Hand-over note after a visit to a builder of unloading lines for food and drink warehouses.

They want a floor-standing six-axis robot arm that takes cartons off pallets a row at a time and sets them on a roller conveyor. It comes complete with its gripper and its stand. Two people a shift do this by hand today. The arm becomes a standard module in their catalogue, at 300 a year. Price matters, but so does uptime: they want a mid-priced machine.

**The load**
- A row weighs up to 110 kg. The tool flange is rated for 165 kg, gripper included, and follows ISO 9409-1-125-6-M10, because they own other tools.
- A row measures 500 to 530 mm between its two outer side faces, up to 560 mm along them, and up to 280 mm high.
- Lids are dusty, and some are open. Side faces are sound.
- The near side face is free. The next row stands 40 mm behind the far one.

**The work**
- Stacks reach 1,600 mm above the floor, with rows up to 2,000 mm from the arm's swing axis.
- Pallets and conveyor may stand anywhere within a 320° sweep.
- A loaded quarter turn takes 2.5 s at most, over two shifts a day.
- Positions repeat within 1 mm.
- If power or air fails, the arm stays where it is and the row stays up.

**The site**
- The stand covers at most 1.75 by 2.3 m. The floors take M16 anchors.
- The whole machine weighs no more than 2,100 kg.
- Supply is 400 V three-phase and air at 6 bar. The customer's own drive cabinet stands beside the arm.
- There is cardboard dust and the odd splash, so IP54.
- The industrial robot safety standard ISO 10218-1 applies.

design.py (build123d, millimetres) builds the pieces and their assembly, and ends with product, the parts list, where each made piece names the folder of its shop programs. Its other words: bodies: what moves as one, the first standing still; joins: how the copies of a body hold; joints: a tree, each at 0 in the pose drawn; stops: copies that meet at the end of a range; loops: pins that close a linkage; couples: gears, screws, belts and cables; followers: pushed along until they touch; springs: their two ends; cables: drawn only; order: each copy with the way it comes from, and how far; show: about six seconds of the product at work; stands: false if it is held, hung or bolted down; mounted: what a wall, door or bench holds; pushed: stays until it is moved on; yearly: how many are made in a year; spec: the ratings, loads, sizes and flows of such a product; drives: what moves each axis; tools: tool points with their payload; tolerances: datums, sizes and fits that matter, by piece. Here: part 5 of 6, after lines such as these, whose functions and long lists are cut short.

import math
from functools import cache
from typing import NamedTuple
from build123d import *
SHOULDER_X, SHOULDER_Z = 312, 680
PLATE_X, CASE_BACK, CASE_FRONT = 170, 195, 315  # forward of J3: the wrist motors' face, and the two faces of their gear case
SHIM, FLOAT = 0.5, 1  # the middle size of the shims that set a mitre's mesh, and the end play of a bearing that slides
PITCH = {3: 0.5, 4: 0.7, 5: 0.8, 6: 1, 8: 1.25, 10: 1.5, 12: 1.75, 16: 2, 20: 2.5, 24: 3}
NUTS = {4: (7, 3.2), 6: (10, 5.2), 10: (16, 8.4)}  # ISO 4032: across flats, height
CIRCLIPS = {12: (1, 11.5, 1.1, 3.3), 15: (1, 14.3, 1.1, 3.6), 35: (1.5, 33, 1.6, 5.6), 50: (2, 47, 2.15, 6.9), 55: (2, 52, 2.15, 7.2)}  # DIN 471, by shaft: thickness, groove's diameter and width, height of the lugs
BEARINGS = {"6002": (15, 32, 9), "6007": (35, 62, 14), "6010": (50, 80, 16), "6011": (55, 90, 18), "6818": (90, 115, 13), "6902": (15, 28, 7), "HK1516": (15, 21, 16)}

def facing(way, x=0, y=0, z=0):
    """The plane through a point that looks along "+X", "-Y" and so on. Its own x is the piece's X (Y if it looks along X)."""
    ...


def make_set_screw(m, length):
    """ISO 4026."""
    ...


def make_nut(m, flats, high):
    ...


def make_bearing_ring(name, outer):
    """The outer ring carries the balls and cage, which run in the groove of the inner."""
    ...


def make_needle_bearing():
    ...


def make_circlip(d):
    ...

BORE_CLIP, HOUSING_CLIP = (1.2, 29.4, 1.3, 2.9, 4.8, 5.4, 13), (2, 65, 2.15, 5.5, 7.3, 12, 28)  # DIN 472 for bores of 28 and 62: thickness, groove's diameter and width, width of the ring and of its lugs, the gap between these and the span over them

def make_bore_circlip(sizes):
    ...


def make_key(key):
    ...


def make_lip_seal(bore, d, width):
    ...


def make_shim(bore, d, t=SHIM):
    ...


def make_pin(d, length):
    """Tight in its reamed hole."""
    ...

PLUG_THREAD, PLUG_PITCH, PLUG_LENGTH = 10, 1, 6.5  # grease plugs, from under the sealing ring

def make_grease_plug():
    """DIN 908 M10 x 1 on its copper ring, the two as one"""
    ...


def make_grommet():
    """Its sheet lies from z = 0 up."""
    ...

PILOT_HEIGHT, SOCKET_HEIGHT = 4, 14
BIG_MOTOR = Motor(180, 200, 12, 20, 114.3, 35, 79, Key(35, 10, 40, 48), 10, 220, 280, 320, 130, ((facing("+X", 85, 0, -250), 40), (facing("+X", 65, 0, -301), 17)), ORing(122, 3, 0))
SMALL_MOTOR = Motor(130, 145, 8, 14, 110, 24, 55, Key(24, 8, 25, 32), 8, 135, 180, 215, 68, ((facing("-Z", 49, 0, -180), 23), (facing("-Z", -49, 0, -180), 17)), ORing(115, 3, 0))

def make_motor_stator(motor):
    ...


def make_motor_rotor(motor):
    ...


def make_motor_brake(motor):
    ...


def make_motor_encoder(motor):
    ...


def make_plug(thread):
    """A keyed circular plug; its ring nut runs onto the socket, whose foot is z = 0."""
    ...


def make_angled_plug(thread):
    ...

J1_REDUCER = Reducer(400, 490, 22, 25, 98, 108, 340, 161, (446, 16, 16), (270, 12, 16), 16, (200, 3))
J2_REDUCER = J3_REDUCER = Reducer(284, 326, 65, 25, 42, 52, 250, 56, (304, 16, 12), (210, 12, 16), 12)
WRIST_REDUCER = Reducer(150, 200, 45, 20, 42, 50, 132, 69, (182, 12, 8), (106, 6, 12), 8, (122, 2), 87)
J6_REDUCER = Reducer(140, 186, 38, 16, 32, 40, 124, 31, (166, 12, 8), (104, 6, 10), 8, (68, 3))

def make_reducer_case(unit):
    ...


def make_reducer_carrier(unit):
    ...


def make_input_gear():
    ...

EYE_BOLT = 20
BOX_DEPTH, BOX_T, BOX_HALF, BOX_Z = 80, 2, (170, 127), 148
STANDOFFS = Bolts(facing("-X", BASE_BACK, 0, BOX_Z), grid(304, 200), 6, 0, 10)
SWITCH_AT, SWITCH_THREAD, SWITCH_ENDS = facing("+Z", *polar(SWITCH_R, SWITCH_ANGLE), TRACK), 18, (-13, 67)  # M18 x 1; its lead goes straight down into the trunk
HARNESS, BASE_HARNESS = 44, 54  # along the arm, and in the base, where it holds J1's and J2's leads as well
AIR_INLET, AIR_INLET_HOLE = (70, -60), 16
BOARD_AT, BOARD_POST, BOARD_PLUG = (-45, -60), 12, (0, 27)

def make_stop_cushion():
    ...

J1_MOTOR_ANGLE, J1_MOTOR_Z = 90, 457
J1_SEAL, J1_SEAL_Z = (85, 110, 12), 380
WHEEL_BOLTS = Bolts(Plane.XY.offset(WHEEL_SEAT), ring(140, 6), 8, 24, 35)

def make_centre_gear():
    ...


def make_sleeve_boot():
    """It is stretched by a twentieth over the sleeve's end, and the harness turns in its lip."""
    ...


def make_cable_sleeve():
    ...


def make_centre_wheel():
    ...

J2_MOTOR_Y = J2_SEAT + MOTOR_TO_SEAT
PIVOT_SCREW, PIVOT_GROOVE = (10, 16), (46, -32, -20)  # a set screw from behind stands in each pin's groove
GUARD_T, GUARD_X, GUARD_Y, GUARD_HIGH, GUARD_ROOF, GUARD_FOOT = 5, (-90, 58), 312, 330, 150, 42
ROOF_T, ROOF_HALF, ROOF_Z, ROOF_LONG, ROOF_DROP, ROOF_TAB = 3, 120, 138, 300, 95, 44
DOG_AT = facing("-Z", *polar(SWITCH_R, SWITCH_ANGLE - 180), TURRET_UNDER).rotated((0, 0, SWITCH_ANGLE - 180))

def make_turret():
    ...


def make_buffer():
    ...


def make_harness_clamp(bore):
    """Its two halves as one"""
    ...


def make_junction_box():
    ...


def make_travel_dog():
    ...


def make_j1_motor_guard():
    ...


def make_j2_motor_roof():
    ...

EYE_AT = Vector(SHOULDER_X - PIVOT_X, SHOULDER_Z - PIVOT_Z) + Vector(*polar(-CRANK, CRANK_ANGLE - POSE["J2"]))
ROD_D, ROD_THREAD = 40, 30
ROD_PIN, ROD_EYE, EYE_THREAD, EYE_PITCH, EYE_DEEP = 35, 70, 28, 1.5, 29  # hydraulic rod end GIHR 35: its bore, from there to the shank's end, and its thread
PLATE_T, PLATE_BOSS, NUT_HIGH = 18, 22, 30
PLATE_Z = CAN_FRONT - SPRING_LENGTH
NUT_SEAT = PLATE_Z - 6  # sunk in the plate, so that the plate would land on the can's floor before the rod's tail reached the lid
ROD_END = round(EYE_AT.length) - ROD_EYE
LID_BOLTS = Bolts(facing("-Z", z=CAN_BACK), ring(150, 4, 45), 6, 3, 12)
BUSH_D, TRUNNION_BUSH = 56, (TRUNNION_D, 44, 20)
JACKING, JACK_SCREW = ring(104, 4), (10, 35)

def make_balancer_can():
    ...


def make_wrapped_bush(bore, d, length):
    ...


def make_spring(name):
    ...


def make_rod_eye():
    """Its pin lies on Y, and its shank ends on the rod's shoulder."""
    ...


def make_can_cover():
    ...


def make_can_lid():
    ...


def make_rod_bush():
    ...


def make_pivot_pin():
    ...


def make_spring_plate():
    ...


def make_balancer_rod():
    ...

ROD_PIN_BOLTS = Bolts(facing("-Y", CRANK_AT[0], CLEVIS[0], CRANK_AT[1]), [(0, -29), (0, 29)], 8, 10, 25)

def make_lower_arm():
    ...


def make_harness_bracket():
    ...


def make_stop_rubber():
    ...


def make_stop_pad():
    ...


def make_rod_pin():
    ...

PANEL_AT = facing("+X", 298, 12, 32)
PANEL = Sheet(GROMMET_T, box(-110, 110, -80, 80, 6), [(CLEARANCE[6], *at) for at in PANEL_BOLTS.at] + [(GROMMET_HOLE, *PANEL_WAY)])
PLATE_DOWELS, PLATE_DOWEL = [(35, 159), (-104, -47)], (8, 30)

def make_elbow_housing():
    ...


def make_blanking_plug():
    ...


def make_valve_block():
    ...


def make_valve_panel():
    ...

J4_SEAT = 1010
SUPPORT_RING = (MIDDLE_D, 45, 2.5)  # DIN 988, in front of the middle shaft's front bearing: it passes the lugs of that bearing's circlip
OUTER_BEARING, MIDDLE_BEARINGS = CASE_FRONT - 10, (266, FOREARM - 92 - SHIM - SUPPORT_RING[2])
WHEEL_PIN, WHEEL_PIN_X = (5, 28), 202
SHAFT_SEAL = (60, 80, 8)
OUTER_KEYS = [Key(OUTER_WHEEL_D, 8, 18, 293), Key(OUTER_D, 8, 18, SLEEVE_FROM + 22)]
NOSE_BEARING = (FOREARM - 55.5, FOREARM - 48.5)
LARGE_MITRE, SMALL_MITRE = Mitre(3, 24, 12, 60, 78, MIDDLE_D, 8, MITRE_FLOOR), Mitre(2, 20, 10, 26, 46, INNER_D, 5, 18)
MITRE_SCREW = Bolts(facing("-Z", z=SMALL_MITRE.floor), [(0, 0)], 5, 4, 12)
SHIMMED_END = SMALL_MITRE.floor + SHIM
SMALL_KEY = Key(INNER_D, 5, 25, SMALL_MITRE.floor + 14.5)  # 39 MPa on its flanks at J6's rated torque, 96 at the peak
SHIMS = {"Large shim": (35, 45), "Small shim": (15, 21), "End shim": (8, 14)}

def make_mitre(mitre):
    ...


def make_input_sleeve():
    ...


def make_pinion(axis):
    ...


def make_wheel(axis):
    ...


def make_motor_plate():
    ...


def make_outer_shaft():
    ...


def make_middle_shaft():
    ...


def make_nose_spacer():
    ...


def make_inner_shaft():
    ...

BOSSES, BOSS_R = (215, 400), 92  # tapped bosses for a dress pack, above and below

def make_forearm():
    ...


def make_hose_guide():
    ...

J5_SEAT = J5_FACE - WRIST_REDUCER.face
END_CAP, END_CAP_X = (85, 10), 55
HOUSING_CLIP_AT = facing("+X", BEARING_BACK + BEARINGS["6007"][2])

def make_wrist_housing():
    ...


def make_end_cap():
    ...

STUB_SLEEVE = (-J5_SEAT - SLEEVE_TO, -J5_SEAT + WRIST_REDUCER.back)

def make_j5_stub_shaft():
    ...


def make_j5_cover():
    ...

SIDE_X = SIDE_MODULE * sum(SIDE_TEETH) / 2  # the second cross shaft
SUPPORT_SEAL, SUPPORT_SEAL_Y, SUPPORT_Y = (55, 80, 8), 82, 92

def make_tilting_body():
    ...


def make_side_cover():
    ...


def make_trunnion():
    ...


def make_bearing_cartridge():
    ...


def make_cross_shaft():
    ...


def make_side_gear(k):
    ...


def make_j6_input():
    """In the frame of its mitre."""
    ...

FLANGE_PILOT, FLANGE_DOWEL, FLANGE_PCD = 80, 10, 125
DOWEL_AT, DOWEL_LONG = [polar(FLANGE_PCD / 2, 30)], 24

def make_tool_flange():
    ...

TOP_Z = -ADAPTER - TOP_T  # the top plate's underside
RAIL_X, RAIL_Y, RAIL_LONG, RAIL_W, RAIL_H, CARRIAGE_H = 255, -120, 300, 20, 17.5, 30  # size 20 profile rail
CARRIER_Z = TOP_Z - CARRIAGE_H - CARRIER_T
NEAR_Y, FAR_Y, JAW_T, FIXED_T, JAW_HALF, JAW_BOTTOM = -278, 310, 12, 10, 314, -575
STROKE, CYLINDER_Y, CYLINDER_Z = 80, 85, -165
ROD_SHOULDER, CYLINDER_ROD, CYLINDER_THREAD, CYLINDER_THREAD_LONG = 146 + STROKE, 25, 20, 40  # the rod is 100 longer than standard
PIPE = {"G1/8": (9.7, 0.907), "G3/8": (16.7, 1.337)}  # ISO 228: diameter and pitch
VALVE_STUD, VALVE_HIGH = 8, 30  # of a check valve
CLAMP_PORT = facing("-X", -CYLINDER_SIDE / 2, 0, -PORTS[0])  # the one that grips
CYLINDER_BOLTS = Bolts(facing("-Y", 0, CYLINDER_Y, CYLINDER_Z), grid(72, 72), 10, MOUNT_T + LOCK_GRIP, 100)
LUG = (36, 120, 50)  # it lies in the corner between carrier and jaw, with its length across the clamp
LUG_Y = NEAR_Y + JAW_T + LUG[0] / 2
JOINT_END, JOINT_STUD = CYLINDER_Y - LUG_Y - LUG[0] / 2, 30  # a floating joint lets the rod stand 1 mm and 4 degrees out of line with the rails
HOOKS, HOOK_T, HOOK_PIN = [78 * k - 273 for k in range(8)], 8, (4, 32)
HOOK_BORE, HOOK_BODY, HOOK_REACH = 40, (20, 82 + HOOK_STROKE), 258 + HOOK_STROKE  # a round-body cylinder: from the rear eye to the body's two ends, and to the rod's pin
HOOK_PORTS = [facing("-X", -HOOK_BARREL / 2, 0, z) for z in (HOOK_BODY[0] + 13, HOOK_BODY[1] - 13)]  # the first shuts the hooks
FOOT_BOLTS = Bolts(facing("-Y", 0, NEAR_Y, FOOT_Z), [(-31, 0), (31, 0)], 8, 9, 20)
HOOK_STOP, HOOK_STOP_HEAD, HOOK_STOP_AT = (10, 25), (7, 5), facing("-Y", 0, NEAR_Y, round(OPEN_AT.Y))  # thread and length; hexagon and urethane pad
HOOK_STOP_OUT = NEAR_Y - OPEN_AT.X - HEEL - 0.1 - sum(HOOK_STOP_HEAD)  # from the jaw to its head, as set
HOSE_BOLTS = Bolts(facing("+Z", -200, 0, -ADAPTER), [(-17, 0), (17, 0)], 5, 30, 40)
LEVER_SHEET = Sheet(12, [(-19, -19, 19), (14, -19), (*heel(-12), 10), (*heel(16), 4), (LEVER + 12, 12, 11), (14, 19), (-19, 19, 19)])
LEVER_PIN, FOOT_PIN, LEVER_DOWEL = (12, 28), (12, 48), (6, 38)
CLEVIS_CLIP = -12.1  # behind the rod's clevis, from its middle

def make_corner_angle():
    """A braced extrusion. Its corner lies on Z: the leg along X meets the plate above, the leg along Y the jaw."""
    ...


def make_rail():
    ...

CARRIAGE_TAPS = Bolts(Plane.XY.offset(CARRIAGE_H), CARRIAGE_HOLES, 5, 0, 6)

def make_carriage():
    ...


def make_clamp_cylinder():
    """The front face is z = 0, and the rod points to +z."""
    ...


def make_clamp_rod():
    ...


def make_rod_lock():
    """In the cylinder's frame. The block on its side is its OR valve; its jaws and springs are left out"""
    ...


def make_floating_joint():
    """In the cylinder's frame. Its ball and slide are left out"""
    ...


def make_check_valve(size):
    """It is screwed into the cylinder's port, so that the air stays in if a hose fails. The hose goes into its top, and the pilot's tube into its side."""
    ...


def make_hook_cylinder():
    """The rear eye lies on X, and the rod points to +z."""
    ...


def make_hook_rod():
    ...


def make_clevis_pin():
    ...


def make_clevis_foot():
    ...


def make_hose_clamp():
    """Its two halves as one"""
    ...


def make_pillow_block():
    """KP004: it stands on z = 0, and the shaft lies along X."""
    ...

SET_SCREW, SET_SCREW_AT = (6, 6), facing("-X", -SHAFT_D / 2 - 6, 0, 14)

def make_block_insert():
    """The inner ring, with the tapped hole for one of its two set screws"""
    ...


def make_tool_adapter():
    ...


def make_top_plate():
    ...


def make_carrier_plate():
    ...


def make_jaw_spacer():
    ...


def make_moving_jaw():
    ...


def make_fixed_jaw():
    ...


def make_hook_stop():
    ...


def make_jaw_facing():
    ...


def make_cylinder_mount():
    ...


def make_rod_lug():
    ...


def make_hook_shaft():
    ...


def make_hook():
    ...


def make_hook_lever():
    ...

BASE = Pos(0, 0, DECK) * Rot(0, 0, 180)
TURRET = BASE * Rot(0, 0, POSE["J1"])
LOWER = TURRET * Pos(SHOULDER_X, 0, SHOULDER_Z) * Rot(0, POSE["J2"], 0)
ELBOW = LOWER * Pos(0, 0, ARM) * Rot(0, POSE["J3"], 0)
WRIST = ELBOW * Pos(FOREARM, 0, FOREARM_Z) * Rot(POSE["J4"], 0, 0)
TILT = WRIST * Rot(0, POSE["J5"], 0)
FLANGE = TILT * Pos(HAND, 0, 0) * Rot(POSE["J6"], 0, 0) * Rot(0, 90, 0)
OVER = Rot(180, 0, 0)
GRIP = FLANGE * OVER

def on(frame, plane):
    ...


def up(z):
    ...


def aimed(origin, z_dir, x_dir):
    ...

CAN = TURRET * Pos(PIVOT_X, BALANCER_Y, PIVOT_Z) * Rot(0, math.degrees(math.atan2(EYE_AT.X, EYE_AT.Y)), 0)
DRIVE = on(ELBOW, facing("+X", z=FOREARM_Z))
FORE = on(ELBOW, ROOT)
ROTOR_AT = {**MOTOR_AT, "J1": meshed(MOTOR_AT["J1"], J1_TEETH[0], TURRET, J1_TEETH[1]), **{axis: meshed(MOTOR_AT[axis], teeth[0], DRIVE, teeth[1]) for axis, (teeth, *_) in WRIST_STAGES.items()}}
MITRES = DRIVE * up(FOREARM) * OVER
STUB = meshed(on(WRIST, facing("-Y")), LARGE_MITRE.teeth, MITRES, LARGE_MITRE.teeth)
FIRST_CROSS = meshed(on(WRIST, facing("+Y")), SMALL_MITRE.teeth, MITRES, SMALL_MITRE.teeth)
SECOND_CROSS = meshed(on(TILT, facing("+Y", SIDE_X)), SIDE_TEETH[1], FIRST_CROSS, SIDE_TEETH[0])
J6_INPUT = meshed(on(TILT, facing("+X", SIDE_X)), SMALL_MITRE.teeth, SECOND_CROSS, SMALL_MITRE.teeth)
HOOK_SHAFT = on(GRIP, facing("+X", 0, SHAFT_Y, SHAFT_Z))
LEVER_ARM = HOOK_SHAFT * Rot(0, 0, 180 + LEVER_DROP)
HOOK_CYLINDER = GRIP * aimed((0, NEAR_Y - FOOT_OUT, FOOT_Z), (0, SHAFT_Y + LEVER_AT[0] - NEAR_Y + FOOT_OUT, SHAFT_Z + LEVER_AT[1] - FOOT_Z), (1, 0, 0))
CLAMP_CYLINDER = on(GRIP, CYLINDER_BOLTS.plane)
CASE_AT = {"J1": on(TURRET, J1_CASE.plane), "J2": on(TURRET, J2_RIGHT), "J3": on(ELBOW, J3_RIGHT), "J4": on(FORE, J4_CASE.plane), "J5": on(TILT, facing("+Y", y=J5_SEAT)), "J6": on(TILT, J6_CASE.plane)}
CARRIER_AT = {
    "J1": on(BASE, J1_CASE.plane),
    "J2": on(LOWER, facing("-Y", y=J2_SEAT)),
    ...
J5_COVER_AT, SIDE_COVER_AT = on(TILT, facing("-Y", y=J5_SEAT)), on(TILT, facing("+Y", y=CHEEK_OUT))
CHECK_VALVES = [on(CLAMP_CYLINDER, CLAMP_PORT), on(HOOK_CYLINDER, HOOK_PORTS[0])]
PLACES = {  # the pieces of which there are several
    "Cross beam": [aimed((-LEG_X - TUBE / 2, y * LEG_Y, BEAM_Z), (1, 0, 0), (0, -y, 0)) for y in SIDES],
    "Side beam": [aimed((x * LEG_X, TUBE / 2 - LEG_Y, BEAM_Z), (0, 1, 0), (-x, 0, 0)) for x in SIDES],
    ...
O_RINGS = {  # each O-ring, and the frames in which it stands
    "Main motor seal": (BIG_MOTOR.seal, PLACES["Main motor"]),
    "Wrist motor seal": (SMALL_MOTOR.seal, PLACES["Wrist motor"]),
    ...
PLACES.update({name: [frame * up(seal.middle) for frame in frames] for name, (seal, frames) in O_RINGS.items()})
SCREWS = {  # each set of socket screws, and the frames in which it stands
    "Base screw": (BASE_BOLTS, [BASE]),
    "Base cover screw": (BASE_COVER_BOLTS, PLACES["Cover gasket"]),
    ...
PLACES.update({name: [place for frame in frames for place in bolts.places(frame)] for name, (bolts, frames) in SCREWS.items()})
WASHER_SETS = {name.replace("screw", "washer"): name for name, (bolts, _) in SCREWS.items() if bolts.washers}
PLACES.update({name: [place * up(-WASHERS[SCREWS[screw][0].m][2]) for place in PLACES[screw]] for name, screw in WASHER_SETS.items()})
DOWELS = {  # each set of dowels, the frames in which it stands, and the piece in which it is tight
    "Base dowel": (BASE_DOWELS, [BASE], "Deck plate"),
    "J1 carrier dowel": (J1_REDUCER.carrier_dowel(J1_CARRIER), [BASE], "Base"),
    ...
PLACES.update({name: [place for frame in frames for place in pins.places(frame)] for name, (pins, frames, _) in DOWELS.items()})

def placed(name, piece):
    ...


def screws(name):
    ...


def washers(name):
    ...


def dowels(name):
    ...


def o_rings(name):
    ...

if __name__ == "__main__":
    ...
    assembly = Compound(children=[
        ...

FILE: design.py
        *placed("Stop cushion", make_stop_cushion()),  # Stop cushion
        *placed("Stop rubber", make_stop_rubber()),  # Stop rubber
        *placed("Grommet", make_grommet()),  # Grommet
        BASE * make_cable_sleeve(),  # Cable sleeve-1
        BASE * make_sleeve_boot(),  # Sleeve boot-1
        CARRIER_AT["J1"] * make_reducer_carrier(J1_REDUCER),  # J1 reducer carrier-1
        CASE_AT["J1"] * make_reducer_case(J1_REDUCER),  # J1 reducer case-1
        TURRET * make_centre_gear(),  # J1 reducer centre gear-1
        TURRET * make_centre_wheel(),  # Centre wheel-1
        *placed("Centre wheel bearing", make_bearing_ring("6818", False)),  # Bearing 6818 inner ring
        *placed("Centre wheel bearing", make_bearing_ring("6818", True)),  # Bearing 6818 outer ring
        TURRET * up(J1_SEAL_Z + J1_SEAL[2]) * OVER * make_lip_seal(*J1_SEAL),  # Sleeve seal-1
        TURRET * make_turret(),  # Turret-1
        *placed("Main motor", make_motor_stator(BIG_MOTOR)),  # Main motor stator
        *placed("Main rotor", make_motor_rotor(BIG_MOTOR)),  # Main motor rotor
        *placed("Main motor", make_motor_brake(BIG_MOTOR)),  # Main motor brake
        *placed("Main motor", make_motor_encoder(BIG_MOTOR)),  # Main motor encoder
        *placed("Power plug", make_plug(40)),  # Power plug
        *placed("Encoder plug", make_plug(17)),  # Encoder plug
        *placed("Angled plug", make_angled_plug(23)),  # Angled plug
        *placed("Angled encoder plug", make_angled_plug(17)),  # Angled encoder plug
        on(TURRET, DOG_AT) * make_travel_dog(),  # Travel dog-1
        ROTOR_AT["J1"] * make_pinion("J1"),  # J1 pinion-1
        on(TURRET, facing("-Y", sum(GUARD_X) / 2, GUARD_Y, J1_MOTOR_Z)) * make_j1_motor_guard(),  # J1 motor guard-1
        TURRET * Pos(SHOULDER_X, J2_MOTOR_Y, SHOULDER_Z + ROOF_Z) * make_j2_motor_roof(),  # J2 motor roof-1
        *placed("Grease plug", make_grease_plug()),  # Grease plug
        *placed("Buffer", make_buffer()),  # Buffer
        *placed("Harness clamp", make_harness_clamp(HARNESS)),  # Harness clamp
        *placed("Junction box", make_junction_box()),  # Junction box
        CASE_AT["J2"] * make_reducer_case(J2_REDUCER),  # J2 reducer case-1
        CARRIER_AT["J2"] * make_reducer_carrier(J2_REDUCER),  # J2 reducer carrier-1
        ROTOR_AT["J2"] * make_input_gear(),  # J2 reducer input gear-1
        CAN * make_balancer_can(),  # Balancer can-1
        CAN * make_can_cover(),  # Can cover-1
        on(CAN, LID_BOLTS.plane) * make_can_lid(),  # Can lid-1
        CAN * make_rod_bush(),  # Rod bush-1
        *placed("Jack screw", make_set_screw(*JACK_SCREW)),  # Jack screw
        *placed("Pivot bush", make_wrapped_bush(*TRUNNION_BUSH)),  # Pivot bush
        *placed("Pivot pin", make_pivot_pin()),  # Pivot pin
        CAN * up(PLATE_Z) * make_spring("outer"),  # Outer spring-1
        CAN * up(PLATE_Z) * make_spring("middle"),  # Middle spring-1
        CAN * up(PLATE_Z) * make_spring("inner"),  # Inner spring-1
        CAN * make_spring_plate(),  # Spring plate-1
        CAN * make_balancer_rod(),  # Balancer rod-1

        CAN * up(NUT_SEAT - NUT_HIGH) * make_nut(ROD_THREAD, 46, NUT_HIGH),  # Rod nut-1
        CAN * up(EYE_AT.length) * make_rod_eye(),  # Rod eye-1
        on(LOWER, ROD_PIN_BOLTS.plane) * make_rod_pin(),  # Rod pin-1
        LOWER * make_lower_arm(),  # Lower arm-1
        *placed("Harness bracket", make_harness_bracket()),  # Harness bracket
        *placed("Stop pad", make_stop_pad()),  # Stop pad
        CARRIER_AT["J3"] * make_reducer_carrier(J3_REDUCER),  # J3 reducer carrier-1
        CASE_AT["J3"] * make_reducer_case(J3_REDUCER),  # J3 reducer case-1
        ROTOR_AT["J3"] * make_input_gear(),  # J3 reducer input gear-1
        ELBOW * make_elbow_housing(),  # Elbow housing-1
        *placed("Blanking plug", make_blanking_plug()),  # Blanking plug
        on(ELBOW, PANEL_AT) * make_valve_panel(),  # Valve panel-1
        on(ELBOW, PANEL_AT.offset(PANEL.t)) * make_valve_block(),  # Valve block-1
        DRIVE * up(PLATE_X) * make_motor_plate(),  # Motor plate-1
        *placed("Plate dowel", make_pin(*PLATE_DOWEL)),  # Plate dowel
        *placed("Wrist motor", make_motor_stator(SMALL_MOTOR)),  # Wrist motor stator
        *placed("Wrist rotor", make_motor_rotor(SMALL_MOTOR)),  # Wrist motor rotor
        *placed("Wrist motor", make_motor_brake(SMALL_MOTOR)),  # Wrist motor brake
        *placed("Wrist motor", make_motor_encoder(SMALL_MOTOR)),  # Wrist motor encoder
        ROTOR_AT["J4"] * make_pinion("J4"),  # J4 pinion-1
        ROTOR_AT["J5"] * make_pinion("J5"),  # J5 pinion-1
        ROTOR_AT["J6"] * make_pinion("J6"),  # J6 pinion-1
        DRIVE * make_wheel("J4"),  # J4 wheel-1
        DRIVE * make_wheel("J5"),  # J5 wheel-1
        DRIVE * make_wheel("J6"),  # J6 wheel-1
        on(DRIVE, facing("+X", z=WHEEL_PIN_X)) * make_pin(*WHEEL_PIN),  # J6 wheel pin-1
        DRIVE * make_outer_shaft(),  # Outer shaft-1
        DRIVE * make_middle_shaft(),  # Middle shaft-1
        DRIVE * make_inner_shaft(),  # Inner shaft-1
        DRIVE * up(NOSE_BEARING[1]) * make_nose_spacer(),  # Nose spacer-1
        DRIVE * up(NOSE_BEARING[1]) * make_bore_circlip(BORE_CLIP),  # Bore circlip-1
        on(WRIST, HOUSING_CLIP_AT) * make_bore_circlip(HOUSING_CLIP),  # Housing circlip-1
        MITRES * up(LARGE_MITRE.back + SHIM) * make_shim(*SUPPORT_RING),  # Support ring-1
        *placed("Large shim", make_shim(*SHIMS["Large shim"])),  # Large shim
        *placed("Small shim", make_shim(*SHIMS["Small shim"])),  # Small shim
        *placed("End shim", make_shim(*SHIMS["End shim"])),  # End shim
        *placed("Shaft seal", make_lip_seal(*SHAFT_SEAL)),  # Shaft seal
        DRIVE * up(OUTER_BEARING) * make_bearing_ring("6011", False),  # Bearing 6011 inner ring-1
        DRIVE * up(OUTER_BEARING) * make_bearing_ring("6011", True),  # Bearing 6011 outer ring-1
        *placed("Bearing 6007", make_bearing_ring("6007", False)),  # Bearing 6007 inner ring
        *placed("Bearing 6007", make_bearing_ring("6007", True)),  # Bearing 6007 outer ring
        *placed("Bearing 6902", make_bearing_ring("6902", False)),  # Bearing 6902 inner ring
        *placed("Bearing 6902", make_bearing_ring("6902", True)),  # Bearing 6902 outer ring
        *placed("Bearing 6002", make_bearing_ring("6002", False)),  # Bearing 6002 inner ring
        *placed("Bearing 6002", make_bearing_ring("6002", True)),  # Bearing 6002 outer ring
        *placed("Needle bearing", make_needle_bearing()),  # Needle bearing
        *placed("Large key", make_key(OUTER_KEYS[0])),  # Large key
        *placed("Small key", make_key(SMALL_KEY)),  # Small key
        *placed("Circlip 35", make_circlip(35)),  # Circlip 35
        *placed("Circlip 15", make_circlip(15)),  # Circlip 15
        *placed("Large mitre gear", make_mitre(LARGE_MITRE)),  # Large mitre gear
        *placed("Small mitre gear", make_mitre(SMALL_MITRE)),  # Small mitre gear
        FORE * make_forearm(),  # Forearm-1
        FORE * aimed((0, BOSS_R, 0), (0, 1, 0), (-1, 0, 0)) * make_hose_guide(),  # Hose guide-1
        CASE_AT["J4"] * make_reducer_case(WRIST_REDUCER),  # J4 reducer case-1
        CARRIER_AT["J4"] * make_reducer_carrier(WRIST_REDUCER),  # J4 reducer carrier-1
        DRIVE * up(J4_SEAT) * make_input_sleeve(),  # J4 reducer input-1
        WRIST * make_wrist_housing(),  # Wrist housing-1
        on(WRIST, facing("+X", END_CAP_X)) * make_end_cap(),  # End cap-1
        on(WRIST, facing("+Y")) * make_trunnion(),  # Trunnion-1
        STUB * make_j5_stub_shaft(),  # J5 stub shaft-1
        STUB * up(STUB_SLEEVE[1]) * make_circlip(55),  # Circlip 55-1
        STUB * up(-J5_SEAT) * OVER * make_input_sleeve(),  # J5 reducer input-1
        CARRIER_AT["J5"] * make_reducer_carrier(WRIST_REDUCER),  # J5 reducer carrier-1
        CASE_AT["J5"] * make_reducer_case(WRIST_REDUCER),  # J5 reducer case-1
        J5_COVER_AT * make_j5_cover(),  # J5 cover-1
        TILT * make_tilting_body(),  # Tilting body-1
        on(TILT, facing("+Y", y=SUPPORT_SEAL_Y)) * make_lip_seal(*SUPPORT_SEAL),  # Trunnion seal-1
        on(TILT, facing("+Y", y=SUPPORT_Y)) * make_bearing_ring("6010", False),  # Bearing 6010 inner ring-1
        on(TILT, facing("+Y", y=SUPPORT_Y)) * make_bearing_ring("6010", True),  # Bearing 6010 outer ring-1
        on(WRIST, facing("+Y", y=SUPPORT_Y + BEARINGS["6010"][2])) * make_circlip(50),  # Circlip 50-1
        on(TILT, facing("+Y", SIDE_X)) * make_bearing_cartridge(),  # Bearing cartridge-1
        *placed("Cross shaft", make_cross_shaft()),  # Cross shaft
        FIRST_CROSS * make_side_gear(0),  # First side gear-1
        SECOND_CROSS * make_side_gear(1),  # Second side gear-1
        SIDE_COVER_AT * make_side_cover(),  # Side cover-1
        CASE_AT["J6"] * make_reducer_case(J6_REDUCER),  # J6 reducer case-1
        CARRIER_AT["J6"] * make_reducer_carrier(J6_REDUCER),  # J6 reducer carrier-1
        J6_INPUT * make_j6_input(),  # J6 reducer input-1
        FLANGE * make_tool_flange(),  # Tool flange-1
        FLANGE * Pos(*DOWEL_AT[0]) * make_pin(FLANGE_DOWEL, DOWEL_LONG),  # Tool dowel-1
        FLANGE * make_tool_adapter(),  # Tool adapter-1
        GRIP * up(TOP_Z) * make_top_plate(),  # Top plate-1
        *placed("Rail", make_rail()),  # Rail
        *placed("Carriage", make_carriage()),  # Carriage
        GRIP * up(CARRIER_Z) * make_carrier_plate(),  # Carrier plate-1
        *placed("Corner angle", make_corner_angle()),  # Corner angle
        *placed("Jaw spacer", make_jaw_spacer()),  # Jaw spacer
        on(GRIP, facing("-Y", y=NEAR_Y + JAW_T)) * make_moving_jaw(),  # Moving jaw-1
        on(GRIP, facing("-Y", y=FAR_Y)) * make_fixed_jaw(),  # Fixed jaw-1
        *placed("Jaw facing", make_jaw_facing()),  # Jaw facing
        on(GRIP, facing("-Y", y=CYLINDER_Y)) * make_cylinder_mount(),  # Cylinder mount-1
        CLAMP_CYLINDER * make_clamp_cylinder(),  # Clamp cylinder-1
        CLAMP_CYLINDER * make_clamp_rod(),  # Clamp cylinder rod-1
        CHECK_VALVES[0] * make_check_valve("G3/8"),  # Clamp check valve-1
        CLAMP_CYLINDER * make_rod_lock(),  # Rod lock-1
        CLAMP_CYLINDER * make_floating_joint(),  # Floating joint-1
        GRIP * Pos(0, LUG_Y, CARRIER_Z - LUG[2]) * Rot(0, 0, 90) * make_rod_lug(),  # Rod lug-1
        on(GRIP, HOSE_BOLTS.plane) * make_hose_clamp(),  # Hose clamp-1
        *placed("Pillow block", make_pillow_block()),  # Pillow block
        *placed("Pillow block insert", make_block_insert()),  # Pillow block insert
        *placed("Set screw", make_set_screw(*SET_SCREW)),  # Set screw
        HOOK_SHAFT * make_hook_shaft(),  # Hook shaft-1
        *placed("Hook", make_hook()),  # Hook
        *placed("Hook pin", make_pin(*HOOK_PIN)),  # Hook pin
        LEVER_ARM * up(-LEVER_SHEET.t / 2) * make_hook_lever(),  # Hook lever-1
        on(LEVER_ARM, facing("+Y")) * make_pin(*LEVER_DOWEL),  # Lever pin-1
        on(GRIP, FOOT_BOLTS.plane) * make_clevis_foot(),  # Clevis foot-1
        on(GRIP, HOOK_STOP_AT) * up(HOOK_STOP_OUT) * make_hook_stop(),  # Hook stop-1
        on(GRIP, HOOK_STOP_AT) * make_nut(HOOK_STOP[0], *NUTS[HOOK_STOP[0]]),  # Hook stop nut-1
        HOOK_CYLINDER * make_hook_cylinder(),  # Hook cylinder-1
        HOOK_CYLINDER * make_hook_rod(),  # Hook cylinder rod-1
        CHECK_VALVES[1] * make_check_valve("G1/8"),  # Hook check valve-1
        on(HOOK_CYLINDER, facing("+X")) * make_pin(*FOOT_PIN),  # Foot pin-1
        on(HOOK_CYLINDER, facing("+X", z=HOOK_REACH)) * make_clevis_pin(),  # Clevis pin-1
        on(HOOK_CYLINDER, facing("+X", CLEVIS_CLIP, z=HOOK_REACH)) * OVER * make_circlip(12),  # Circlip 12-1
        *o_rings("Main motor seal"),  # Main motor seal
        *o_rings("Wrist motor seal"),  # Wrist motor seal
        *o_rings("J1 case seal"),  # J1 case seal
        *o_rings("Arm case seal"),  # Arm case seal
        *o_rings("Wrist case seal"),  # Wrist case seal
        *o_rings("J6 case seal"),  # J6 case seal
        *o_rings("J1 carrier seal"),  # J1 carrier seal
        *o_rings("Wrist carrier seal"),  # Wrist carrier seal
        *o_rings("J6 carrier seal"),  # J6 carrier seal
        *o_rings("Sleeve foot seal"),  # Sleeve foot seal
        *screws("Base screw"),  # Base screw
        *screws("Base cover screw"),  # Base cover screw
        *screws("Connector box screw"),  # Connector box screw
        *screws("Panel socket screw"),  # Panel socket screw
        *screws("Earth stud"),  # Earth stud
        *screws("Board screw"),  # Board screw
        *screws("Board post screw"),  # Board post screw
        *screws("Stop bar screw"),  # Stop bar screw
        *screws("Earth screw"),  # Earth screw
        *screws("Base clamp screw"),  # Base clamp screw
        *screws("Hanger screw"),  # Hanger screw
        *screws("Sleeve screw"),  # Sleeve screw
        *screws("J1 carrier screw"),  # J1 carrier screw
        *screws("J1 case screw"),  # J1 case screw
        *screws("Centre wheel screw"),  # Centre wheel screw
        *screws("Input gear screw"),  # Input gear screw
        *screws("Dog screw"),  # Dog screw
        *screws("J1 motor screw"),  # J1 motor screw
        *screws("J2 motor screw"),  # J2 motor screw
        *screws("J2 case screw"),  # J2 case screw
        *screws("Guard screw"),  # Guard screw
        *screws("Roof screw"),  # Roof screw
        *screws("Clamp screw"),  # Clamp screw
        *screws("Elbow clamp screw"),  # Elbow clamp screw
        *screws("Junction box screw"),  # Junction box screw
        *placed("Pivot pin screw", make_set_screw(*PIVOT_SCREW)),  # Pivot pin screw
        *screws("Can cover screw"),  # Can cover screw
        *screws("Can lid screw"),  # Can lid screw
        *screws("Rod bush screw"),  # Rod bush screw
        *screws("Rod pin screw"),  # Rod pin screw
        *screws("J2 carrier screw"),  # J2 carrier screw
        *screws("J3 carrier screw"),  # J3 carrier screw
        *screws("Stop pad screw"),  # Stop pad screw
        *screws("J3 case screw"),  # J3 case screw
        *screws("J3 motor screw"),  # J3 motor screw
        *screws("Motor plate screw"),  # Motor plate screw
        *screws("Wrist motor screw"),  # Wrist motor screw
        *screws("J1 pinion screw"),  # J1 pinion screw
        *screws("J4 pinion screw"),  # J4 pinion screw
        *screws("J5 pinion screw"),  # J5 pinion screw
        *screws("J6 pinion screw"),  # J6 pinion screw
        *screws("Panel screw"),  # Panel screw
        *screws("Valve screw"),  # Valve screw
        *screws("Forearm screw"),  # Forearm screw
        *screws("Hose guide screw"),  # Hose guide screw
        *screws("J4 case screw"),  # J4 case screw
        *screws("J4 carrier screw"),  # J4 carrier screw
        *screws("J5 carrier screw"),  # J5 carrier screw
        *screws("Trunnion screw"),  # Trunnion screw
        *screws("Mitre screw"),  # Mitre screw
        *screws("J5 case screw"),  # J5 case screw
        *screws("Cartridge screw"),  # Cartridge screw
        *screws("Side cover screw"),  # Side cover screw
        *screws("J6 case screw"),  # J6 case screw
        *screws("Flange screw"),  # Flange screw
        *screws("Tool screw"),  # Tool screw
        *screws("Adapter screw"),  # Adapter screw
        *screws("Rail screw"),  # Rail screw
        *screws("Front carriage screw"),  # Front carriage screw
        *screws("Rear carriage screw"),  # Rear carriage screw
        *screws("Spacer screw"),  # Spacer screw
        *screws("Carrier screw"),  # Carrier screw
        *screws("Stay screw"),  # Stay screw
        *screws("Moving jaw screw"),  # Moving jaw screw
        *screws("Fixed jaw screw"),  # Fixed jaw screw
        *screws("Mount screw"),  # Mount screw
        *screws("Cylinder screw"),  # Cylinder screw
        *screws("Lug screw"),  # Lug screw
        *screws("Pillow block screw"),  # Pillow block screw
        *screws("Clevis foot screw"),  # Clevis foot screw
        *screws("Hose clamp screw"),  # Hose clamp screw
        *washers("Tool washer"),  # Tool washer
        *washers("Adapter washer"),  # Adapter washer
        *washers("Front carriage washer"),  # Front carriage washer
        *washers("Rear carriage washer"),  # Rear carriage washer
        *washers("Spacer washer"),  # Spacer washer
        *washers("Carrier washer"),  # Carrier washer
        *washers("Stay washer"),  # Stay washer
        *washers("Pillow block washer"),  # Pillow block washer
        *washers("Moving jaw washer"),  # Moving jaw washer
        *washers("Fixed jaw washer"),  # Fixed jaw washer
        *washers("Mount washer"),  # Mount washer
        *washers("Lug washer"),  # Lug washer
        *dowels("Base dowel"),  # Base dowel
        *dowels("J1 carrier dowel"),  # J1 carrier dowel
        *dowels("J1 case dowel"),  # J1 case dowel
        *dowels("J2 case dowel"),  # J2 case dowel
        *dowels("J2 carrier dowel"),  # J2 carrier dowel
        *dowels("J3 carrier dowel"),  # J3 carrier dowel
        *dowels("Stop pad dowel"),  # Stop pad dowel
        *dowels("J3 case dowel"),  # J3 case dowel
        *dowels("Forearm dowel"),  # Forearm dowel
        *dowels("J4 case dowel"),  # J4 case dowel
        *dowels("J4 carrier dowel"),  # J4 carrier dowel
        *dowels("J5 carrier dowel"),  # J5 carrier dowel
        *dowels("J5 case dowel"),  # J5 case dowel
        *dowels("J6 case dowel"),  # J6 case dowel
        *dowels("Flange dowel"),  # Flange dowel
        *dowels("Adapter dowel"),  # Adapter dowel
        *dowels("Adapter diamond pin"),  # Adapter diamond pin
    ])


# ---------------------------------------------------------------- the product
def copies(*names):
    """ "Hook" is every copy, "Hook-2" one of them and "Hook-2..5" a run."""
    found = []
    for entry in names:
        name, _, run = entry.partition("-")
        first, _, last = run.partition("..")
        numbers = range(int(first), int(last or first) + 1) if run else range(1, len(PLACES.get(name, [name])) + 1)
        found += [name] if name[0] == "@" else [f"{name}-{k}" for k in numbers]
    return found


def point(frame, *at):
    return [round(v, 3) for v in (frame * Pos(*at)).position]


def pointing(frame, way="+Z"):
    local = facing(way).z_dir if isinstance(way, str) else Vector(way).normalized()
    return [round(v, 6) for v in (frame * Pos(local)).position - frame.position]


def made(name, material, finish):
    return {name: {"folder": name.lower().replace(" ", "_"), "material": material, "finish": finish}}


def bought(names, article, finish="steel", grams=None, **more):
    return {name: {"bought": article, "finish": finish, **({"grams": grams} if grams else {}), **more} for name in names.split(", ")}


def thread(male, d, z0, z1, plane=Plane.XY, pitch=0):
    return {"male": male, "d": d, "pitch": pitch or PITCH[d], "from": point(plane.location, 0, 0, z0), "to": point(plane.location, 0, 0, z1)}


def pipe(male, size, z0, z1, plane=Plane.XY):
    return thread(male, PIPE[size][0], z0, z1, plane, PIPE[size][1])


def motor_parts(name, motor, article, kilograms):
    sockets = lambda on_brake: [thread(True, d, 0, SOCKET_HEIGHT, plane, 1) for plane, d in motor.sockets if (plane.origin.Z >= -motor.brake) == on_brake]
    threads = ([], [thread(False, motor.tap, motor.reach, motor.reach - 2.5 * motor.tap)], sockets(True), sockets(False))
    return {f"{name} motor {part}": {"bought": article, "finish": "steel" if part == "rotor" else BLACK, "grams": 1000 * kg, "threads": own} for part, kg, own in zip(("stator", "rotor", "brake", "encoder"), kilograms, threads)}


def reducer_parts(axis, unit, article, kilograms, third, threads=(), finish="steel"):
    tapped = [] if unit.through else unit.carrier_bolts(Plane.XY.offset(unit.face), 0, 2 * unit.carrier_circle[2]).threads()
    return {f"{axis} reducer {part}": {"bought": article, "finish": look, "grams": 1000 * kg, "threads": list(own)} for part, kg, own, look in zip(("case", "carrier", third), kilograms, ([], tapped, threads), (finish, finish, "steel"))}


CREAM, BLACK, EARTH_GREEN = "#f2d7a8 paint", "black paint", "#9acd32 plastic"
IRON, PLATE, SHEET, SHAFTING, GEAR_STEEL, ALLOY = "ductile iron", "mild steel S235", "steel DC01", "steel C45", "case-hardening steel 16MnCr5", "aluminium 6061-T6"
CLAMP_ARTICLE, HOOK_ARTICLE = "air cylinder ISO 15552, 80 x 80, with two reed switches 24 V", "round-body air cylinder 40 x 100, with rear eye, rod clevis and two reed switches 24 V"
MADE = [
    (PLATE, BLACK, "Deck plate, Cross beam, Side beam, Leg, Outrigger, Side outrigger, Tube cap, Beam cap, Foot plate, J1 motor guard, Stop pad"),
    (SHAFTING, BLACK, "Stop slide"),
    ("alloy steel 42CrMo4", "chrome", "Stop bar"),
    (IRON, CREAM, "Base, Turret, Balancer can, Lower arm, Elbow housing, Forearm, Wrist housing, Tilting body, Can cover"),
    (SHEET, CREAM, "Connector box, Box side, Can lid"),
    (SHEET, BLACK, "Base cover, Connector hood, J2 motor roof, Harness bracket"),
    (PLATE, CREAM, "Motor plate, Travel dog, Valve panel, Hose guide, Stop cup, Clamp hanger"),
    (IRON, "steel", "Spring plate"),
    (ALLOY, CREAM, "Side cover"),
    ("aluminium A356", CREAM, "J5 cover"),
    (SHAFTING, "steel", "Cable sleeve, Balancer rod, Rod pin, Outer shaft, Middle shaft, Trunnion, J5 stub shaft, Bearing cartridge, Nose spacer, Pivot pin"),
    ("alloy steel 42CrMo4", "steel", "Hook shaft"),
    ("hardened shaft steel", "steel", "Inner shaft, Cross shaft"),
    (SHAFTING, "blackened steel", "Tool flange"),
    (GEAR_STEEL, "steel", "Centre wheel, J1 pinion, J4 pinion, J5 pinion, J6 pinion, J4 wheel, J5 wheel, J6 wheel, First side gear, Second side gear"),
    ("spring steel", "blackened steel", "Outer spring, Middle spring, Inner spring"),
    ("phosphor bronze", "bronze", "Rod bush"),
    ("FR4", "green plastic", "Battery board"),
    (ALLOY, "aluminium", "Tool adapter, Top plate, Carrier plate, Corner angle, Jaw spacer, Moving jaw, Fixed jaw, Cylinder mount, Rod lug"),
    ("stainless steel 304", "stainless steel", "Hook, Hook lever"),
    ("rubber NBR", "#14552c plastic", "Jaw facing"),
    ("rubber NBR", "black rubber", "Stop rubber, Stop cushion"),
    ("foam", "black rubber", "Box gasket, Cover gasket"),  # closed-cell EPDM
]
# Screws in iron and steel are of class 12.9. Those on aluminium are of class 8.8, and in the clamp they are drawn to 70 % of its torque, over washers that come captive on them: under 140 MPa on the plate.
# All have thread locker, as have the rod eye and the floating joint.
# The grease rooms are shut by O-rings at motors, reducers and sleeve, and by liquid gasket under the motor plate, the forearm's root, the trunnion and the side cover
PIECES = {
    **{name: entry for material, finish, names in MADE for piece in names.split(", ") for name, entry in made(piece, material, finish).items()},
    **{name: {"bought": f"ISO4762 M{bolts.m}x{bolts.length}", "finish": "blackened steel"} for name, (bolts, _) in SCREWS.items()},
    **{name: {"bought": f"ISO7089 M{SCREWS[screw][0].m}", "finish": "zinc steel"} for name, screw in WASHER_SETS.items()},
    **{name: {"bought": f"{'diamond pin' if pins.diamond else 'dowel pin ISO 8734'} {pins.d} x {pins.length}", "finish": "steel"} for name, (pins, *_) in DOWELS.items()},
    **{name: {"bought": f"ORING {seal.bore}x{seal.cord}", "finish": "black rubber", "material": "rubber NBR"} for name, (seal, _) in O_RINGS.items()},
    **motor_parts("Main", BIG_MOTOR, "AC servo motor 180 frame, 400 V 5.5 kW 35 N m, with 24 V 50 N m brake, shaft seal, thermal protector and absolute encoder", (17, 8, 4.4, 0.6)),
    **motor_parts("Wrist", SMALL_MOTOR, "AC servo motor 130 frame, 400 V 2.5 kW 11.9 N m, with 24 V 16 N m brake, shaft seal, thermal protector and absolute encoder", (6.2, 2.8, 1.7, 0.3)),
    **reducer_parts("J1", J1_REDUCER, "hollow cycloidal reducer 4900 N m, 33.14:1", (52, 66, 7), "centre gear", WHEEL_BOLTS.threads(), CREAM),
    **reducer_parts("J2", J2_REDUCER, "cycloidal reducer 4900 N m, 171:1", (20, 36, 0.8), "input gear", finish=CREAM),
    **reducer_parts("J3", J3_REDUCER, "cycloidal reducer 4900 N m, 171:1", (20, 36, 0.8), "input gear", finish=CREAM),
    **reducer_parts("J4", WRIST_REDUCER, "hollow cycloidal reducer 1100 N m, 81:1", (5, 7.2, 0.7), "input", finish=CREAM),
    **reducer_parts("J5", WRIST_REDUCER, "hollow cycloidal reducer 1100 N m, 81:1", (5, 7.2, 0.7), "input", finish=CREAM),
    **reducer_parts("J6", J6_REDUCER, "cycloidal reducer 600 N m, 81:1", (3.2, 5.5, 0.4), "input", MITRE_SCREW.on(facing("-Z", z=SHIMMED_END)).threads(), CREAM),
    **bought("Bearing 6002 inner ring, Bearing 6002 outer ring", "BEARING 6002"),  # this and the next with two seals
    **bought("Bearing 6902 inner ring, Bearing 6902 outer ring", "BEARING 6902"),
    **{f"Bearing {size} {part} ring": {"bought": f"ball bearing {size}{kind} C3", "finish": "steel"} for size, kind in (("6007", "-2RS"), ("6010", ""), ("6011", ""), ("6818", "")) for part in ("inner", "outer")},
    **bought("Needle bearing", "needle bearing HK1516-2RS, sealed and greased for life"),
    **bought("Pivot bush", "wrapped bush 40 x 44 x 20", "bronze"),
    **bought("Slide bush", "wrapped bush 35 x 39 x 40", "bronze"),
    **bought("Sleeve seal", "shaft seal 85 x 110 x 12 NBR", "black rubber", material="rubber NBR"),
    **bought("Shaft seal", "shaft seal 60 x 80 x 8 FKM", "black rubber", material="rubber FKM"),
    **bought("Trunnion seal", "shaft seal 55 x 80 x 8 NBR", "black rubber", material="rubber NBR"),
    **bought("End cap", "sealing cap 85 x 10 NBR", "black rubber", material="rubber NBR"),  # these four are steel cases under a skin of rubber
    **{f"Circlip {d}": {"bought": f"circlip DIN 471 {d}", "finish": "blackened steel", "material": "spring steel", "flexible": True} for d in CIRCLIPS},
    **bought("Bore circlip", "bore circlip DIN 472 28 x 1.2, groove 29.4 x 1.3", "blackened steel", material="spring steel", flexible=True),
    **bought("Housing circlip", "bore circlip DIN 472 62 x 2, groove 65 x 2.15", "blackened steel", material="spring steel", flexible=True),
    **bought("Support ring", "support ring DIN 988 S 35 x 45 x 2.5"),
    **{name: {"bought": f"shim ring DIN 988 {bore} x {d}, 0.1 to 1 thick as the mesh asks", "finish": "steel"} for name, (bore, d) in SHIMS.items()},
    **bought("Large key", "parallel key DIN 6885 A 8 x 7 x 18"),
    **bought("Small key", "parallel key DIN 6885 A 5 x 5 x 25"),
    **bought("Large mitre gear", "mitre gear, module 3, 24 teeth, hardened, bore 35 with keyway"),
    **bought("Small mitre gear", "mitre gear, module 2, 20 teeth, hardened, bore 15 with keyway"),
    **{name: {"bought": f"dowel pin ISO 8734 {d} x {length}", "finish": "steel"} for name, (d, length) in {"J6 wheel pin": WHEEL_PIN, "Plate dowel": PLATE_DOWEL, "Tool dowel": (FLANGE_DOWEL, DOWEL_LONG), "Hook pin": HOOK_PIN, "Lever pin": LEVER_DOWEL, "Foot pin": FOOT_PIN}.items()},
    **bought("Clevis pin", "clevis pin 12 x 28 with head and groove", "zinc steel"),
    **bought("Anchor", "floor anchor M16 with nut and washer", "zinc steel", hosted=True),  # its host is the floor
    **bought("Eye bolt", "eye bolt DIN 580 M20", CREAM, threads=[thread(True, EYE_BOLT, 0, -28)]),
    **bought("Grease plug", "screw plug DIN 908 M10 x 1 with copper ring", "zinc steel", threads=[thread(True, PLUG_THREAD, 0, -PLUG_LENGTH, pitch=PLUG_PITCH)]),
    **bought("Grommet", "rubber grommet for a 28 mm hole, 28 x 22, 4 mm panel", "black rubber", material="rubber NBR", flexible=True),
    **bought("Blanking plug", "rubber plug for a 9 mm hole", "black rubber", material="rubber NBR"),
    **bought("Sleeve boot", "rubber cable boot 85 to 54", "black rubber", material="rubber CR"),
    **bought("Earth nut", "ISO4032 M6", "zinc steel"),
    **bought("Toothed lock washer", "toothed lock washer DIN 6798 A 6.4", "zinc steel"),
    **bought("Earth lug", "bare crimp ring terminal M6, 4-6 mm2", "tin", material="copper, tinned"),
    **bought("Buffer", "rubber buffer 50 x 10 with M10 stud, 70 Shore A", "black rubber", 50, material="rubber NR", threads=[thread(True, 10, 0, -14)]),
    **bought("Standoff", "hexagon standoff M6 x 78, male and female", "zinc steel", threads=[thread(True, 6, 0, -STANDOFFS.length), thread(False, 6, BOX_DEPTH - BOX_T, BOX_DEPTH - BOX_T - 14)]),
    **bought("Board post", "hexagon standoff M3 x 12, tapped through", "brass", threads=[thread(False, 3, 0, BOARD_POST)]),
    **bought("Panel socket", "keyed panel connector 24 B, IP65, 690 V: 10 poles of 70 A, 6 of 16 A and earth", "zinc steel", 450),
    **bought("Wrist power socket", "keyed panel connector 24 B, IP65, 690 V: 12 poles of 40 A, 6 of 16 A and earth", "zinc steel", 400),
    **bought("Signal socket", "keyed panel connector 24 B, IP65, 250 V: 108 poles of 10 A", "zinc steel", 350),
    **bought("Panel socket nut", "ISO4032 M4", "zinc steel"),
    **bought("Air inlet", "bulkhead union for 10 mm air hose", "brass", threads=[thread(True, AIR_INLET_HOLE, 0, 14, pitch=1.5)]),
    **bought("Air inlet nut", "lock nut M16 x 1.5", "brass", threads=[thread(False, AIR_INLET_HOLE, 0, 6, pitch=1.5)]),
    **bought("Power plug", "keyed circular plug M40, 600 V 70 A", "black plastic", 250, threads=[thread(False, 40, 2, SOCKET_HEIGHT, pitch=1)]),
    **bought("Encoder plug", "keyed circular plug M17, 12 poles", "black plastic", 50, threads=[thread(False, 17, 2, SOCKET_HEIGHT, pitch=1)]),
    **bought("Angled plug", "keyed angled plug M23, 600 V 30 A", "black plastic", 130, threads=[thread(False, 23, 2, SOCKET_HEIGHT, pitch=1)]),
    **bought("Angled encoder plug", "keyed angled plug M17, 12 poles", "black plastic", 60, threads=[thread(False, 17, 2, SOCKET_HEIGHT, pitch=1)]),
    **bought("Set screw", "ISO4026 M6x6", "blackened steel"),
    **bought("Pivot pin screw", f"ISO4026 M{PIVOT_SCREW[0]}x{PIVOT_SCREW[1]}", "blackened steel"),
    **bought("Jack screw", f"ISO4026 M{JACK_SCREW[0]}x{JACK_SCREW[1]}", "blackened steel"),
    **bought("Hook stop", f"stop bolt M{HOOK_STOP[0]} x {HOOK_STOP[1]} with urethane pad", "zinc steel", threads=[thread(True, HOOK_STOP[0], 0, -HOOK_STOP[1])]),
    **bought("Hook stop nut", "ISO4032 M10", "zinc steel"),
    **bought("Travel switch", "inductive travel switch M18 x 1, 24 V, flush, range 8 mm", "zinc steel", 100, threads=[thread(True, SWITCH_THREAD, SWITCH_ENDS[0], SWITCH_ENDS[1] - 6, pitch=1)]),
    **bought("Switch nut", "lock nut M18 x 1", "zinc steel", threads=[thread(False, SWITCH_THREAD, 0, 4, pitch=1)]),
    **bought("Harness clamp", "hose clamp block 44 mm", "black plastic", 110, material="PP"),
    **bought("Base clamp", "hose clamp block 54 mm", "black plastic", 100, material="PP"),
    **bought("Hose clamp", "hose clamp block 20 mm", "black plastic", 30, material="PP"),
    **bought("Junction box", "terminal box 90 x 140 x 50, IP65, for the user's signals", BLACK, 600),
    **bought("Valve block", "two 5/2 double-solenoid valves 24 V 2 W on a manifold, with silencers", "black plastic", 700),  # they stay as they are if the power fails
    **{f"{name} check valve": {"bought": f"pilot-operated check valve {size} with flow control and pressure switch 24 V", "finish": "zinc steel", "grams": grams, "threads": [pipe(True, size, 0, -VALVE_STUD)]} for name, size, grams in (("Clamp", "G3/8", 140), ("Hook", "G1/8", 50))},
    **bought("Rod nut", "lock nut ISO 10513 M30 x 2", "zinc steel", threads=[thread(False, ROD_THREAD, 0, NUT_HIGH, pitch=2)]),
    **bought("Rod eye", "hydraulic rod end GIHR 35, M28 x 1.5 female", "zinc steel", threads=[thread(False, EYE_THREAD, ROD_END - EYE_AT.length, ROD_END + EYE_DEEP - EYE_AT.length, pitch=EYE_PITCH)]),
    **bought("Rail", f"profile rail, size 20, {RAIL_LONG} long"),
    **bought("Carriage", "ball carriage for a profile rail of size 20", grams=300, threads=CARRIAGE_TAPS.threads()),

    **bought("Clamp cylinder", CLAMP_ARTICLE, "aluminium", 2300, threads=CYLINDER_BOLTS.on(Plane.XY).threads() + [pipe(False, "G3/8", 0, -VALVE_STUD - 2, CLAMP_PORT)]),
    **bought("Rod lock", "rod lock for an ISO 15552 cylinder of 80 with a 25 mm rod, shut by springs, holds 3000 N, opened by air, with OR valve", "aluminium", 2500),
    **bought("Clamp cylinder rod", CLAMP_ARTICLE, "chrome", 1100, threads=[thread(True, CYLINDER_THREAD, ROD_SHOULDER, ROD_SHOULDER + CYLINDER_THREAD_LONG, pitch=1.5)]),
    **bought("Floating joint", "floating joint M20 x 1.5", "zinc steel", 600, threads=[thread(False, CYLINDER_THREAD, ROD_SHOULDER, ROD_SHOULDER + CYLINDER_THREAD_LONG + 3, pitch=1.5), thread(True, CYLINDER_THREAD, JOINT_END, JOINT_END + JOINT_STUD, pitch=1.5)]),
    **bought("Hook cylinder", HOOK_ARTICLE, "aluminium", 450, threads=[pipe(False, "G1/8", 0, -VALVE_STUD - 2, HOOK_PORTS[0])]),
    **bought("Hook cylinder rod", HOOK_ARTICLE, "chrome", 420),
    **bought("Clevis foot", "clevis foot for a 12 mm pin", "zinc steel"),
    **bought("Pillow block", "pillow block KP004", "zinc steel"),
    **bought("Pillow block insert", "pillow block KP004", threads=[thread(False, SET_SCREW[0], 0, -SET_SCREW[1], SET_SCREW_AT)]),
}

BODIES = {
    "base": copies("Base"),
    "stop slide": copies("Stop slide", "Slide bush"),
    "turret": copies("Turret", "J1 reducer case", "J1 case screw", "J1 case dowel", "J2 case dowel", "J1 case seal", "Arm case seal-1", "Main motor seal-1..2", "Sleeve seal", "Main motor stator-1..2", "Main motor brake-1..2", "Main motor encoder-1..2", "Power plug-1..2", "Encoder plug-1..2", "Travel dog", "Dog screw", "J1 motor screw", "J2 motor screw", "J1 motor guard", "Guard screw", "J2 motor roof", "Roof screw", "Grease plug-1..3", "Buffer", "Harness clamp-1..2", "Clamp screw-1..4", "Junction box-1", "Junction box screw-1..2", "J2 reducer case", "J2 case screw", "Pivot pin", "Pivot pin screw"),
    "centre wheel": copies("Centre wheel", "J1 reducer centre gear", "Centre wheel screw", "Bearing 6818 outer ring-1..2"),
    "J1 rotor": copies("Main motor rotor-1", "J1 pinion", "J1 pinion screw"),
    "J2 rotor": copies("Main motor rotor-2", "J2 reducer input gear", "Input gear screw-1"),
    "J3 rotor": copies("Main motor rotor-3", "J3 reducer input gear", "Input gear screw-2"),
    "balancer": copies("Balancer can", "Can cover", "Can cover screw", "Can lid", "Can lid screw", "Jack screw", "Rod bush", "Rod bush screw", "Pivot bush", "Outer spring", "Middle spring", "Inner spring"),
    "balancer rod": copies("Balancer rod", "Spring plate", "Rod nut", "Rod eye"),
    "lower arm": copies("Lower arm", "J2 reducer carrier", "J2 carrier screw", "J3 reducer carrier", "J3 carrier screw", "Rod pin", "Rod pin screw", "Harness bracket", "Harness clamp-3..4", "Clamp screw-5..8", "Stop pad", "Stop pad screw", "Stop pad dowel", "Stop rubber", "J2 carrier dowel", "J3 carrier dowel"),
    "elbow": copies("Elbow housing", "J3 reducer case", "J3 case screw", "Arm case seal-2", "Main motor seal-3", "Wrist motor seal", "Wrist case seal-1", "Grommet", "Blanking plug", "Shaft seal", "J3 case dowel", "Forearm dowel", "J4 case dowel", "Main motor stator-3", "Main motor brake-3", "Main motor encoder-3", "Power plug-3", "Encoder plug-3", "Angled plug", "Angled encoder plug", "Plate dowel", "J3 motor screw", "Motor plate", "Motor plate screw", "Wrist motor stator-1..3", "Wrist motor brake-1..3", "Wrist motor encoder-1..3", "Wrist motor screw", "Valve panel", "Panel screw", "Valve block", "Valve screw", "Grease plug-4..9", "Harness clamp-5", "Elbow clamp screw", "Junction box-2", "Junction box screw-3..4", "Forearm", "Forearm screw", "Hose guide", "Hose guide screw", "J4 reducer case", "J4 case screw", "Bearing 6011 outer ring", "Bearing 6902 outer ring-1"),
    **{f"J{k + 3} rotor": copies(f"Wrist motor rotor-{k}", f"J{k + 3} pinion", f"J{k + 3} pinion screw") for k in (1, 2, 3)},
    "outer shaft": copies("Outer shaft", "J4 wheel", "Large key-1..2", "J4 reducer input", "Bearing 6011 inner ring", "Bearing 6007 outer ring-1"),
    "middle shaft": copies("Middle shaft", "J5 wheel", "Large key-3..4", "Circlip 35-1..2", "Large mitre gear-1", "Large shim-1..2", "Support ring", "Bearing 6007 inner ring-1..2", "Needle bearing", "Bearing 6902 outer ring-2", "Bore circlip"),
    "inner shaft": copies("Inner shaft", "J6 wheel", "J6 wheel pin", "Small key-1", "Small mitre gear-1", "End shim-1", "Mitre screw-1", "Bearing 6902 inner ring-1..2", "Circlip 15-3", "Nose spacer", "Small shim-5"),
    "wrist": copies("Wrist housing", "J4 reducer carrier", "J4 carrier screw", "J5 reducer carrier", "J5 carrier screw", "J4 carrier dowel", "J5 carrier dowel", "Wrist carrier seal", "End cap", "Grease plug-12", "Trunnion", "Trunnion screw", "Circlip 50", "Bearing 6010 inner ring", "Bearing 6007 outer ring-2", "Housing circlip", "Bearing 6002 outer ring-1..2"),
    "stub shaft": copies("J5 stub shaft", "Large key-5..6", "Circlip 35-3", "Circlip 55", "Large mitre gear-2", "Large shim-3..4", "J5 reducer input"),
    "first cross shaft": copies("Cross shaft-1", "Small key-2..3", "Small mitre gear-2", "Mitre screw-2", "First side gear", "Small shim-1..2", "Circlip 15-1", "Bearing 6002 inner ring-1..2"),
    "second cross shaft": copies("Cross shaft-2", "Small key-4..5", "Small mitre gear-3", "Mitre screw-3", "Second side gear", "Small shim-3..4", "Circlip 15-2", "Bearing 6002 inner ring-3..4"),
    "J6 input": copies("J6 reducer input", "Small mitre gear-4", "End shim-2", "Mitre screw-4"),
    "tilting body": copies("Tilting body", "J5 reducer case", "J5 cover", "J5 case screw", "Wrist case seal-2", "J6 case seal", "J5 case dowel", "J6 case dowel", "Grease plug-10..11", "Grease plug-13..15", "Trunnion seal", "Bearing 6010 outer ring", "Bearing cartridge", "Cartridge screw", "Bearing 6002 outer ring-3..4", "Side cover", "Side cover screw", "J6 reducer case", "J6 case screw"),
    "tool": copies("Tool flange", "J6 reducer carrier", "J6 carrier seal", "Flange screw", "Flange dowel", "Tool dowel", "Tool adapter", "Tool screw", "Tool washer", "Adapter screw", "Adapter washer", "Adapter dowel", "Adapter diamond pin", "Top plate", "Rail", "Rail screw", "Jaw spacer", "Spacer screw", "Spacer washer", "Stay screw", "Stay washer", "Corner angle-3..4", "Fixed jaw", "Fixed jaw screw", "Fixed jaw washer", "Jaw facing-2", "Cylinder mount", "Mount screw", "Mount washer", "Clamp cylinder", "Cylinder screw", "Rod lock", "Clamp check valve", "Hose clamp", "Hose clamp screw"),
    "moving jaw": copies("Moving jaw", "Moving jaw screw", "Moving jaw washer", "Jaw facing-1", "Corner angle-1..2", "Carrier plate", "Carrier screw", "Carrier washer", "Carriage", "Front carriage screw", "Front carriage washer", "Rear carriage screw", "Rear carriage washer", "Rod lug", "Lug screw", "Lug washer", "Floating joint", "Clamp cylinder rod", "Pillow block", "Pillow block screw", "Pillow block washer", "Clevis foot", "Clevis foot screw", "Foot pin", "Hook stop", "Hook stop nut"),
    "hooks": copies("Hook shaft", "Hook", "Hook pin", "Hook lever", "Lever pin", "Pillow block insert", "Set screw"),
    "hook cylinder": copies("Hook cylinder", "Hook check valve"),
    "hook rod": copies("Hook cylinder rod", "Clevis pin", "Circlip 12"),
}


def joined(how, firsts, seconds):
    """Each first to its second, or all to one."""
    firsts, seconds = copies(*firsts.split(", ")), copies(*seconds.split(", "))
    return [[first, seconds[k % len(seconds)], how] for k, first in enumerate(firsts)]
